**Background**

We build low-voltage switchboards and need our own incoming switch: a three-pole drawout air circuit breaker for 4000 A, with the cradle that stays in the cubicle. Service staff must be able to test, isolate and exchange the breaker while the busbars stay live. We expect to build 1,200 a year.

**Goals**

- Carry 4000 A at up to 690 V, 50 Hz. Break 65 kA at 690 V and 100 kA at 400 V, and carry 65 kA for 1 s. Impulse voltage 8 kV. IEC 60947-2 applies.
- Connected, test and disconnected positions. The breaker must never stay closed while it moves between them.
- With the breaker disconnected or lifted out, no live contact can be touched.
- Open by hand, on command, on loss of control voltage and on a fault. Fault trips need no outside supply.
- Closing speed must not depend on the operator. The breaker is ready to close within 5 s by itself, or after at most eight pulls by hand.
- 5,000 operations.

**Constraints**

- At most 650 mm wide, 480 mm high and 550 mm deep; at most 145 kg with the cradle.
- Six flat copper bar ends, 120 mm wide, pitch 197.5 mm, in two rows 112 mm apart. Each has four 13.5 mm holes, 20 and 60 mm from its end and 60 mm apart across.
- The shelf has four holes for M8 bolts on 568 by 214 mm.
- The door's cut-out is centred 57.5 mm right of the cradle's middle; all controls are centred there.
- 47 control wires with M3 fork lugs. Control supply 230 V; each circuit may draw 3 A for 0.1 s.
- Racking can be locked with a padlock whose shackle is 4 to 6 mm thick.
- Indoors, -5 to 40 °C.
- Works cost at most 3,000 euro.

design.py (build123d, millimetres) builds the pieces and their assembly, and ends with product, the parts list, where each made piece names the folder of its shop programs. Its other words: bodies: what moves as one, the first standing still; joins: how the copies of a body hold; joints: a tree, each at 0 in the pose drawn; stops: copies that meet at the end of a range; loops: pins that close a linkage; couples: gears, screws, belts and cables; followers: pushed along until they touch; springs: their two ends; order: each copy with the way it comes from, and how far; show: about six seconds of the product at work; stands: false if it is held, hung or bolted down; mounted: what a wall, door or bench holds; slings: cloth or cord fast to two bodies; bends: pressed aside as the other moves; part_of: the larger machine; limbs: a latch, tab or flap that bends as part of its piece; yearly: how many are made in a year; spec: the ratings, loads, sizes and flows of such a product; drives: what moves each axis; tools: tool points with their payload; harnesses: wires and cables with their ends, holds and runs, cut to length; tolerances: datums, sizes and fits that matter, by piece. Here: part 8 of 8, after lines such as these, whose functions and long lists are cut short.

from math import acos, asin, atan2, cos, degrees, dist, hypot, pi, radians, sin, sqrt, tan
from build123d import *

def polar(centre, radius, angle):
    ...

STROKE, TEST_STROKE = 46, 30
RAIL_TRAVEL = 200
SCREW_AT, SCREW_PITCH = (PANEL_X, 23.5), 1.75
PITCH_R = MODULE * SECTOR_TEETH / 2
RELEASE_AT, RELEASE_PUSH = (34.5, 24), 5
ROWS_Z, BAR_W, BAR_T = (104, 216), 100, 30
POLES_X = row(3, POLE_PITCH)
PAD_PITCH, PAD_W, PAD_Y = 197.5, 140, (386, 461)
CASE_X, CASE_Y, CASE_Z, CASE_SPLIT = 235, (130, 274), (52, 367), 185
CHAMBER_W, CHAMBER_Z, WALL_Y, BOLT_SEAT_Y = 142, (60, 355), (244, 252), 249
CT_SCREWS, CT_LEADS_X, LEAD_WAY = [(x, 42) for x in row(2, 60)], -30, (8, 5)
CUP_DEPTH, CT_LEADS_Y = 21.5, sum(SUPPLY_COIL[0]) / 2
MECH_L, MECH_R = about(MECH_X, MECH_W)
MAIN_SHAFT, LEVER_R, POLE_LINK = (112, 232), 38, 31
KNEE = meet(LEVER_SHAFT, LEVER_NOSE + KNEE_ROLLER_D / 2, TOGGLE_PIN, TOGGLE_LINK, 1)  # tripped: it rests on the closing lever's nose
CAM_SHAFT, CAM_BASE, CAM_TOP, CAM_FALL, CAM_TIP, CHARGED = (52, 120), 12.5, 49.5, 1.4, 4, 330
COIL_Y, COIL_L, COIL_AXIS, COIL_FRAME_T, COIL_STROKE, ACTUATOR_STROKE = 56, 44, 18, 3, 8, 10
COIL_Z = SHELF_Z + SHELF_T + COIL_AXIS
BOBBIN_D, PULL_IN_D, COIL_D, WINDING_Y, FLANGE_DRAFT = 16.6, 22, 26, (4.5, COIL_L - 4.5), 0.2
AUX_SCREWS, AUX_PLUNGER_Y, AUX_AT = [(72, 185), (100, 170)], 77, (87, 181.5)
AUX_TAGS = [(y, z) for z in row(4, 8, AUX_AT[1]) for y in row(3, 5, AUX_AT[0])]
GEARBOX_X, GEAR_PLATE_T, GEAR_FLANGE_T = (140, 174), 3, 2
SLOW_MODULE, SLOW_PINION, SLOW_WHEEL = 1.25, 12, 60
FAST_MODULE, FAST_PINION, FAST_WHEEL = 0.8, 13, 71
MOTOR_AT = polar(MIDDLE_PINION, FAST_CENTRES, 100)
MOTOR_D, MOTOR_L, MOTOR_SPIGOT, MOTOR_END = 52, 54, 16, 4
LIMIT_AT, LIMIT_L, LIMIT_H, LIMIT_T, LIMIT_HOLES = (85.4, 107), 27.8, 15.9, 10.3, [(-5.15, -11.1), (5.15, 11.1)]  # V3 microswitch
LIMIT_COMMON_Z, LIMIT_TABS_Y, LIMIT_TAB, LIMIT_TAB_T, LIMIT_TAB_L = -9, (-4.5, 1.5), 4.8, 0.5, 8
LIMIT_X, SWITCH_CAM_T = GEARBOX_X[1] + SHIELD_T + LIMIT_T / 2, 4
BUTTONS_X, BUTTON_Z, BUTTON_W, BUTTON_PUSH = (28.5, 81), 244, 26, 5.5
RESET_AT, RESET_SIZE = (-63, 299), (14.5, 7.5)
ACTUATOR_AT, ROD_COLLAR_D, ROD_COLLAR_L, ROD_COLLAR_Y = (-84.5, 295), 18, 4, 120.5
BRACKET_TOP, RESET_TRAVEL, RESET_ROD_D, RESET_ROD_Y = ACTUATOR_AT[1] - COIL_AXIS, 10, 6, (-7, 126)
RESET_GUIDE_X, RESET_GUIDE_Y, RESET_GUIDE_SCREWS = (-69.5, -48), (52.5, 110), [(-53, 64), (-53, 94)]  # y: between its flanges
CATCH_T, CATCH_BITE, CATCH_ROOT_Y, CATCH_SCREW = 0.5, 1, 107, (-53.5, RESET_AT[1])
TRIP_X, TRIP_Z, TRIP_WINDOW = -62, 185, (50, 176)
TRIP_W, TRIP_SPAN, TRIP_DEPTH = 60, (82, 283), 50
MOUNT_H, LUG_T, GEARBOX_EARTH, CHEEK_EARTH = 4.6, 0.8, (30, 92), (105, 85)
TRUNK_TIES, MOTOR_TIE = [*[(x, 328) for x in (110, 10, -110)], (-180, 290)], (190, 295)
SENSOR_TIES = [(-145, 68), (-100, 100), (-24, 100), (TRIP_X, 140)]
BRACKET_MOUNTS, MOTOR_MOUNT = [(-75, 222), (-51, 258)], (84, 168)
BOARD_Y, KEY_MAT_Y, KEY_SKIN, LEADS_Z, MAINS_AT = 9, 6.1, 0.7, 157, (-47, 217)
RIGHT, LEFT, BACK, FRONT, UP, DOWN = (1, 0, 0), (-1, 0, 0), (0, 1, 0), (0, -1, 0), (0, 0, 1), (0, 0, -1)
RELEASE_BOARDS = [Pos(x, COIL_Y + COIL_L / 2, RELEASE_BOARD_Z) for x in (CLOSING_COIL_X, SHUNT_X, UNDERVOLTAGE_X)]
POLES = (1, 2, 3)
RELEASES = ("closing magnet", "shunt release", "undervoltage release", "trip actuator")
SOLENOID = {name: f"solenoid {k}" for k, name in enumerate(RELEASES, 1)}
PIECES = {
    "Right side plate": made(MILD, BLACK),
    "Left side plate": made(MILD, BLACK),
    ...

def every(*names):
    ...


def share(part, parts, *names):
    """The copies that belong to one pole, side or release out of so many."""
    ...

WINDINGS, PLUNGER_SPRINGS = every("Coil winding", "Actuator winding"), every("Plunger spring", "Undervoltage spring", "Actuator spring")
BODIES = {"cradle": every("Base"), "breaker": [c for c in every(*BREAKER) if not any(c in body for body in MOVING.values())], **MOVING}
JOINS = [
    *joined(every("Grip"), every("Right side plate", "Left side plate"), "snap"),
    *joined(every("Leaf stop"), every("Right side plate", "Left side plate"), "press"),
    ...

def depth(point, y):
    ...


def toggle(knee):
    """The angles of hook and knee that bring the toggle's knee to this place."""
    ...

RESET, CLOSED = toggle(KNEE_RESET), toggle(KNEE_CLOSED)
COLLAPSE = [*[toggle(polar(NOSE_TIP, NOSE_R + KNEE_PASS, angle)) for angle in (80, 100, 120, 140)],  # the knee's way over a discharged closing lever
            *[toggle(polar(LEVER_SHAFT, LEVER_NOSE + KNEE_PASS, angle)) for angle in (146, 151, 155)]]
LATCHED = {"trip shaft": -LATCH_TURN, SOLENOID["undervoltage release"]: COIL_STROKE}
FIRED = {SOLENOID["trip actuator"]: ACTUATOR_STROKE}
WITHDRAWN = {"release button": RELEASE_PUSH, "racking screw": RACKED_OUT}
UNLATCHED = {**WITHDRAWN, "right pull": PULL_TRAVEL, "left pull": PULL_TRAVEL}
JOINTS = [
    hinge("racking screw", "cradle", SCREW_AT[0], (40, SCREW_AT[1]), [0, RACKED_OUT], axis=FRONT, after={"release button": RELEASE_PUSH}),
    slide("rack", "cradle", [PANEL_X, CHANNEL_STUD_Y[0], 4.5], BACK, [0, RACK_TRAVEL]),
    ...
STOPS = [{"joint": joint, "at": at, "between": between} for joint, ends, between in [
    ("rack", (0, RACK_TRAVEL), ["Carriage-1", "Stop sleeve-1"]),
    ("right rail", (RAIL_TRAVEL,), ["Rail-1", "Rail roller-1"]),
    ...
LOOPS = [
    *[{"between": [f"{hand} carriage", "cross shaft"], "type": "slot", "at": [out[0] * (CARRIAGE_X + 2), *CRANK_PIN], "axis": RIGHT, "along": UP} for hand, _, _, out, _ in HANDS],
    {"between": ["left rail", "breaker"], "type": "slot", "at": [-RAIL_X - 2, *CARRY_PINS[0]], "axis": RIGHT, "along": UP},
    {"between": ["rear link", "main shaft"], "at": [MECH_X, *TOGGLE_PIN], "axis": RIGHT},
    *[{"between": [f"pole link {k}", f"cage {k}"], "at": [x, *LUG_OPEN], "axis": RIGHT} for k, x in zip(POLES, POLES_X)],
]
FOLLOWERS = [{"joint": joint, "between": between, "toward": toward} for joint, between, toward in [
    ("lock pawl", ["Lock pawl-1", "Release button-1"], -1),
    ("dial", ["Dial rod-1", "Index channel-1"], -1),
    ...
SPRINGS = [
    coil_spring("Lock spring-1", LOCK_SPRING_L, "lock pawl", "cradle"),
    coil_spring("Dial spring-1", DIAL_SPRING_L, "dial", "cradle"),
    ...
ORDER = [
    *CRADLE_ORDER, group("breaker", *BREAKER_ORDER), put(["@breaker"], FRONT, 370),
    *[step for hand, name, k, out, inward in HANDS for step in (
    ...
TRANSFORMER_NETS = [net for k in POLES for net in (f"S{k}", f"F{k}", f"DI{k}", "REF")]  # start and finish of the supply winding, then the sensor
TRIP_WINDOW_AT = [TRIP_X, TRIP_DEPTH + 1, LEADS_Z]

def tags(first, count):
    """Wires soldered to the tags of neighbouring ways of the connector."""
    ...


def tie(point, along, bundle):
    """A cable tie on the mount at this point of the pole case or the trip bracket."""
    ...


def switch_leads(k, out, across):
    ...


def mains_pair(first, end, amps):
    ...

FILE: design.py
def release_harnesses(k, first, length):
    board, (x, y, _) = f"Release board-{k}", RELEASE_BOARDS[k - 1].position
    outer, across = (f"Holding winding-{k - 1}", COIL_D) if k > 1 else (WINDINGS[0], PULL_IN_D)
    return [{"name": f"Supply of the {RELEASES[k - 1]}", "after": "@connector", "ends": {"tags": tags(first, 2), "board": {"board": board, "ref": "J1"}},
             "runs": [{"via": ["tags", length, "board"], "cover": "twisted"}], "wires": mains_pair(first, "board", 0.1)},
            {"name": f"Leads of the {RELEASES[k - 1]}", "after": board,
             "ends": {"coil": {"on": outer, "by": "lead", "at": [x - across / 2, y - 14, COIL_Z], "out": LEFT, "row": BACK, "pitch": 3},
                      "board": {"board": board, "ref": "J2", "out": DOWN}},
             "runs": [["coil", 24, "board"]], "wires": [[net, f"coil.{n}", f"board.{n}", f"AWG26 PTFE {colour}", 0.1]
                                                        for n, (net, colour) in enumerate((("PULL_IN", "white"), ("HOLDING", "black"), ("HV", "red")), 1) if k > 1 or net != "HOLDING"]}]


def transformer_harness():
    """Four leads from each transformer come forward in a groove under the case, and meet behind the trip unit."""
    face, z = CASE_Y[0], CASE_Z[0] + LEAD_WAY[1] / 2
    xs = [x + CT_LEADS_X for x in POLES_X]
    glued = lambda case, at, along: {"by": "glue", "on": f"{case} case-1", "at": at, "along": along}
    holds = {**{f"{case.lower()} {k}": glued(case, [x, y, z], FRONT) for k, x in zip(POLES, xs) for case, y in (("Rear", 240), ("Front", face + 8))},
             **{f"under {k}": glued("Front", [x, face - 2.2, z + 1], LEFT) for k, x in enumerate((MECH_R - 8, MECH_L - 14), 1)},
             **{f"tie {k}": tie(point, along, bundle) for k, (point, along, bundle) in enumerate(zip(SENSOR_TIES, (RIGHT, UP, UP, UP), (3.4, 3.4, 4.8, 5.8)), 1)}}
    straight = lambda a, b: {"via": [a, dist(holds[a]["at"], holds[b]["at"]), b], "dressed": True}
    colours = ("red", "black", "yellow", "white")
    return {"name": "Transformers", "after": "Trip case-1", "holds": holds,
            "ends": {"board": {"board": "Trip board-1", "ref": "J1"},
                     **{f"pole {k}": {"on": f"Transformer winding-{k}", "by": "lead", "at": [x, WALL_Y[1] + CT_LEADS_Y, ROWS_Z[0] - 33.8], "out": DOWN, "row": RIGHT, "pitch": 1.6}
                        for k, x in zip(POLES, xs)}},
            "runs": [*[run for k in POLES for run in ([f"pole {k}", 35, f"rear {k}"], straight(f"rear {k}", f"front {k}"))],
                     ["front 1", 48, "tie 1", 61, "tie 2", 62, "tie 4"], ["front 2", 54, "tie 3", 62, "tie 4"],
                     ["front 3", 37, "under 1"], straight("under 1", "under 2"), ["under 2", 57, "tie 3"],
                     {"via": ["tie 4", 144, [TRIP_X + 12, 85, LEADS_Z - 18], TRIP_WINDOW_AT, "board"], "cover": "ties"}],
            "wires": [[net, f"pole {n // 4 + 1}.{n % 4 + 1}", f"board.{n + 1}", f"AWG24 silicone {colours[n % 4]}", 0.4 if n % 4 < 2 else 0.001]
                      for n, net in enumerate(TRANSFORMER_NETS)]}


def motor_harness():
    """The limit switch's break contact and the anti-pumping switch's make contact lie in the motor's live lead."""
    y, z = LIMIT_AT
    tab = lambda at, out: {"on": "Limit switch-1", "by": "spade 4.8", "at": [LIMIT_X, *at], "out": out}
    return {"name": "Supply of the charging motor", "after": "@connector",
            "ends": {"tags": tags(33, 3), "paddle": switch_leads(1, UP, BACK), "common": tab((y + LIMIT_H / 2 + LIMIT_TAB_L, z + LIMIT_COMMON_Z), BACK),
                     **{name: tab((y + dy, z + LIMIT_L / 2 + LIMIT_TAB_L), UP) for name, dy in zip(("break", "make"), LIMIT_TABS_Y)},
                     "motor": {"on": "Charging motor-1", "by": "lead", "at": [GEARBOX_X[1] + 14, *polar(MOTOR_AT, MOTOR_D / 2 - 0.5, 0)], "out": BACK, "row": RIGHT, "pitch": 3}},
            "holds": {"case": tie(MOTOR_TIE, DOWN, 7), "gearbox": {"tie": every("Tie mount")[-1], "at": [GEARBOX_X[1] + MOUNT_H + 3.8, *MOTOR_MOUNT], "along": DOWN}},
            "runs": [{"via": ["tags", 142, [150, 90, 335], "case", 138, [180, 90, MAIN_SHAFT[1]], "gearbox"], "cover": "twisted"},
                     {"via": ["paddle", 150, [135, 62, 322], "case"], "cover": "twisted"},
                     ["motor", 80, "gearbox"], ["gearbox", 63, "break"], ["gearbox", 29, "make"], ["gearbox", 90, [LIMIT_X + 4, 118, 120], "common"]],
            "wires": [[net, start, end, f"0.5 mm2 600 V {colour}", 0.5] for net, start, end, colour in (
                ("W33", "tags.1", "make.1", "grey"), ("W34", "tags.2", "common.1", "brown"), ("RUN", "break.1", "paddle.1", "black"),
                ("FREE", "paddle.2", "motor.1", "red"), ("W35", "tags.3", "motor.2", "blue"))]}

HARNESSES = [
    transformer_harness(),
    {"name": "Trip actuator", "after": "@trip actuator",
     "ends": {"coil": {"on": WINDINGS[3], "by": "lead", "at": [ACTUATOR_AT[0] - COIL_D / 2, 66, ACTUATOR_AT[1]], "out": LEFT, "row": BACK, "pitch": 2}, "board": {"board": "Trip board-1", "ref": "J2"}},
     "holds": {"tie": tie(BRACKET_MOUNTS[0], DOWN, 2.8)},
     "runs": [{"via": ["coil", 112, [-108, 48, 275], "tie", 118, [TRIP_X - 4, TRIP_DEPTH + 1, LEADS_Z + 10], "board"], "cover": "twisted"}],
     "wires": [["+24V", "coil.1", "board.1", "AWG24 red", 0.5], ["TRIP", "coil.2", "board.2", "AWG24 black", 0.5]]},
    {"name": "Supply of the trip unit", "after": "@connector", "ends": {"tags": tags(1, 2), "board": {"board": "Trip board-1", "ref": "J3"}},
     "holds": {"tie": tie(BRACKET_MOUNTS[1], DOWN, 5)},
     "runs": [{"via": ["tags", 140, [-33, 68, 286], "tie", 105, [MAINS_AT[0], 82, MAINS_AT[1] + 8], depth(MAINS_AT, TRIP_DEPTH), "board"], "cover": "twisted"}], "wires": mains_pair(1, "board", 0.03)},
    *[harness for release in ((1, 31, 50), (2, 29, 71), (3, 27, 105)) for harness in release_harnesses(*release)],
    motor_harness(),
    {"name": "Fault-trip signal", "after": "@connector", "ends": {"tags": tags(3, 3), "switch": switch_leads(2, RIGHT, UP)},
     "runs": [{"via": ["tags", 115, [-32, 112, 318], "switch"], "cover": "twisted"}],
     "wires": [[f"W{2 + n}", f"tags.{n}", f"switch.{n}", f"0.5 mm2 600 V {colour}", 1] for n, colour in enumerate(("grey", "black", "white"), 1)]},
    {"name": "Earth of the mechanism", "after": "@right cheek",
     "ends": {"gearbox": {"on": "Earth screw-1", "by": "ring M4", "at": [GEARBOX_X[1], *GEARBOX_EARTH], "out": BACK, "row": RIGHT},
              "cheek": {"on": "Earth screw-2", "by": "ring M4", "at": [CASE_X, *CHEEK_EARTH], "out": FRONT, "row": LEFT}},
     "runs": [["gearbox", 95, "cheek"]], "wires": [["PE", "gearbox.1", "cheek.1", "6 mm2 600 V green-yellow", 0]]},
    {"name": "Auxiliary contacts", "after": "@connector",
     "ends": {**{f"tags {k}": tags(36 + 3 * k, 3) for k in range(4)},
              "switch": {"on": "Auxiliary switch-1", "by": "solder", "at": [34 - CASE_X, *AUX_AT], "out": RIGHT,
                         "pins": {str(n): [34 - CASE_X, *tag] for n, tag in enumerate(AUX_TAGS, 1)}}},
     "holds": {f"tie {k}": tie(point, along, 11.3) for k, (point, along) in enumerate(zip(TRUNK_TIES, (LEFT, LEFT, LEFT, DOWN)), 1)},
     "runs": [*[[f"tags {k}", 72 + 7 * k, "tie 1"] for k in range(4)],
              {"via": ["tie 1", 101, "tie 2", 121, "tie 3", 93, "tie 4", 138, [-182, 86, MAIN_SHAFT[1]], "switch"], "cover": "ties"}],
     "wires": [[f"W{36 + n}", f"tags {n // 3}.{n % 3 + 1}", f"switch.{n + 1}", "0.75 mm2 600 V grey", 3] for n in range(12)]},
]

product = {
    "name": "Drawout air circuit breaker, 3 poles, 4000 A",
    "yearly": 1200,
    "pieces": {name: entry if "bought" in entry else {"folder": name.lower().replace(" ", "_"), **entry} for name, entry in PIECES.items()},
    "bodies": BODIES,
    "joins": JOINS,
    "joints": JOINTS,
    "stops": STOPS,
    "loops": LOOPS,
    "couples": [
        {"follows": "rack", "drive": "racking screw", "ratio": SCREW_PITCH / 360, "between": ["Racking nut-1", "Racking screw-1"]},
        {"follows": "cross shaft", "drive": "rack", "ratio": degrees(1 / PITCH_R), "between": ["Sector gear-1", "Rack-1"]},
        {"follows": "output pinion", "drive": "cam shaft", "ratio": -SLOW_WHEEL / SLOW_PINION, "between": ["Output pinion-1", "Output wheel-1"]},
        {"follows": "middle pinion", "drive": "output pinion", "ratio": -FAST_WHEEL / FAST_PINION, "between": ["Middle pinion-1", "Reduction wheel-2"]},
        {"follows": "motor shaft", "drive": "middle pinion", "ratio": -FAST_WHEEL / FAST_PINION, "between": ["Motor pinion-1", "Reduction wheel-1"]},
    ],
    "followers": FOLLOWERS,
    "springs": SPRINGS,
    "limbs": [{"name": "reset catch", "of": "Reset catch-1", "at": [RESET_GUIDE_X[1], CATCH_ROOT_Y, RESET_AT[1]], "axis": UP, "range": [0, 2.5],
               "box": [[ACTUATOR_AT[0], RESET_GUIDE_Y[0] - 1, RESET_AT[1] - 9], [RESET_GUIDE_X[1] + 1, CATCH_ROOT_Y, RESET_AT[1] + 9]]}],
    "bends": [["Reset catch-1", "Reset guide-1"]],
    "slings": [[braid, "breaker", f"fingers {k}"] for k in POLES for braid in share(k, 3, "Braid")],  # copper braid, which bends but never comes taut
    "drives": [
        {"joint": "cam shaft", "by": ["Charging motor-1", "Motor shaft-1"], "rated": 12, "peak": 24, "speed": 96},
        *[{"joint": SOLENOID[name], "by": [WINDINGS[k - 1], f"Plunger-{k}"], "rated": rated, "peak": peak, "speed": 500}
          for k, (name, (rated, peak)) in enumerate(zip(RELEASES, [*[(24, 80)] * 3, (27, 40)]), 1)],  # the actuator's coil only frees its spring
    ],
    "tolerances": {"together": [["Inner gearbox plate", "Outer gearbox plate"]]},  # clamped face to face, reamed through both and kept as a pair
    "harnesses": HARNESSES,
    "order": ORDER,
    "show": [
        {"move": {"handle": 60, "cam shaft": 60, SOLENOID["undervoltage release"]: COIL_STROKE}, "seconds": 0.6},
        {"move": {"handle": 0}, "seconds": 0.4},
        {"move": {"cam shaft": CHARGED}, "seconds": 0.8},
        {"move": RESET, "seconds": 0.1},
        {"move": LATCHED, "seconds": 0.1},
        {"move": {"close button": BUTTON_PUSH}, "seconds": 0.2},
        {"move": {**CLOSED, "cam shaft": CHARGED + 10}, "seconds": 0.4},
        {"move": {"cam shaft": 360}, "seconds": 0.1},
        {"move": {"close button": 0}, "seconds": 0.2},
        {"move": {"trip shaft": 0, **FIRED}, "seconds": 0.1},
        {"move": {"reset button": RESET_TRAVEL}, "seconds": 0.1},
        *[{"move": pose, "seconds": 0.1} for pose in (*COLLAPSE, toggle(KNEE))],
        {"move": {SOLENOID["trip actuator"]: 0}, "seconds": 0.1},
        {"move": {"reset button": 0, "open button": BUTTON_PUSH}, "seconds": 0.2},
        {"move": {"open button": 0, "release button": RELEASE_PUSH}, "seconds": 0.2},
        {"move": WITHDRAWN, "seconds": 1.4},
        {"move": UNLATCHED, "seconds": 0.2},
        {"move": {"right rail": RAIL_TRAVEL}, "seconds": 1.2},
    ],
    "part_of": "low-voltage switchboard",
    "stands": False,
    "mounted": every("Right foot", "Left foot", "Base"),
    "spec": {
        "size": [590, 491, None],
        "grams": 130000,
        "volts": 690, "amps": 4000, "hz": 50, "ka": 65, "bil_kv": 8, "watts_lost": 900, "cooling": "AN", "ip": "IP30",
        "work": [{"drive": "racking screw", "by": "hand", "out": "right carriage", "travel": STROKE, "newtons": 1000}],
        "mates": [[copy, "bar end 120", [x, PAD_Y[1], z + BAR_T / 2], UP]
                  for copy, (x, z) in zip(every("Middle terminal", "Outer terminal"), [(x, z) for x in (0, PAD_PITCH, -PAD_PITCH) for z in ROWS_Z])],
        "swap": {"pull": FRONT, "grip": "Right pull-1", "release": "right pull", "live": False, "tools": True},
    },
}
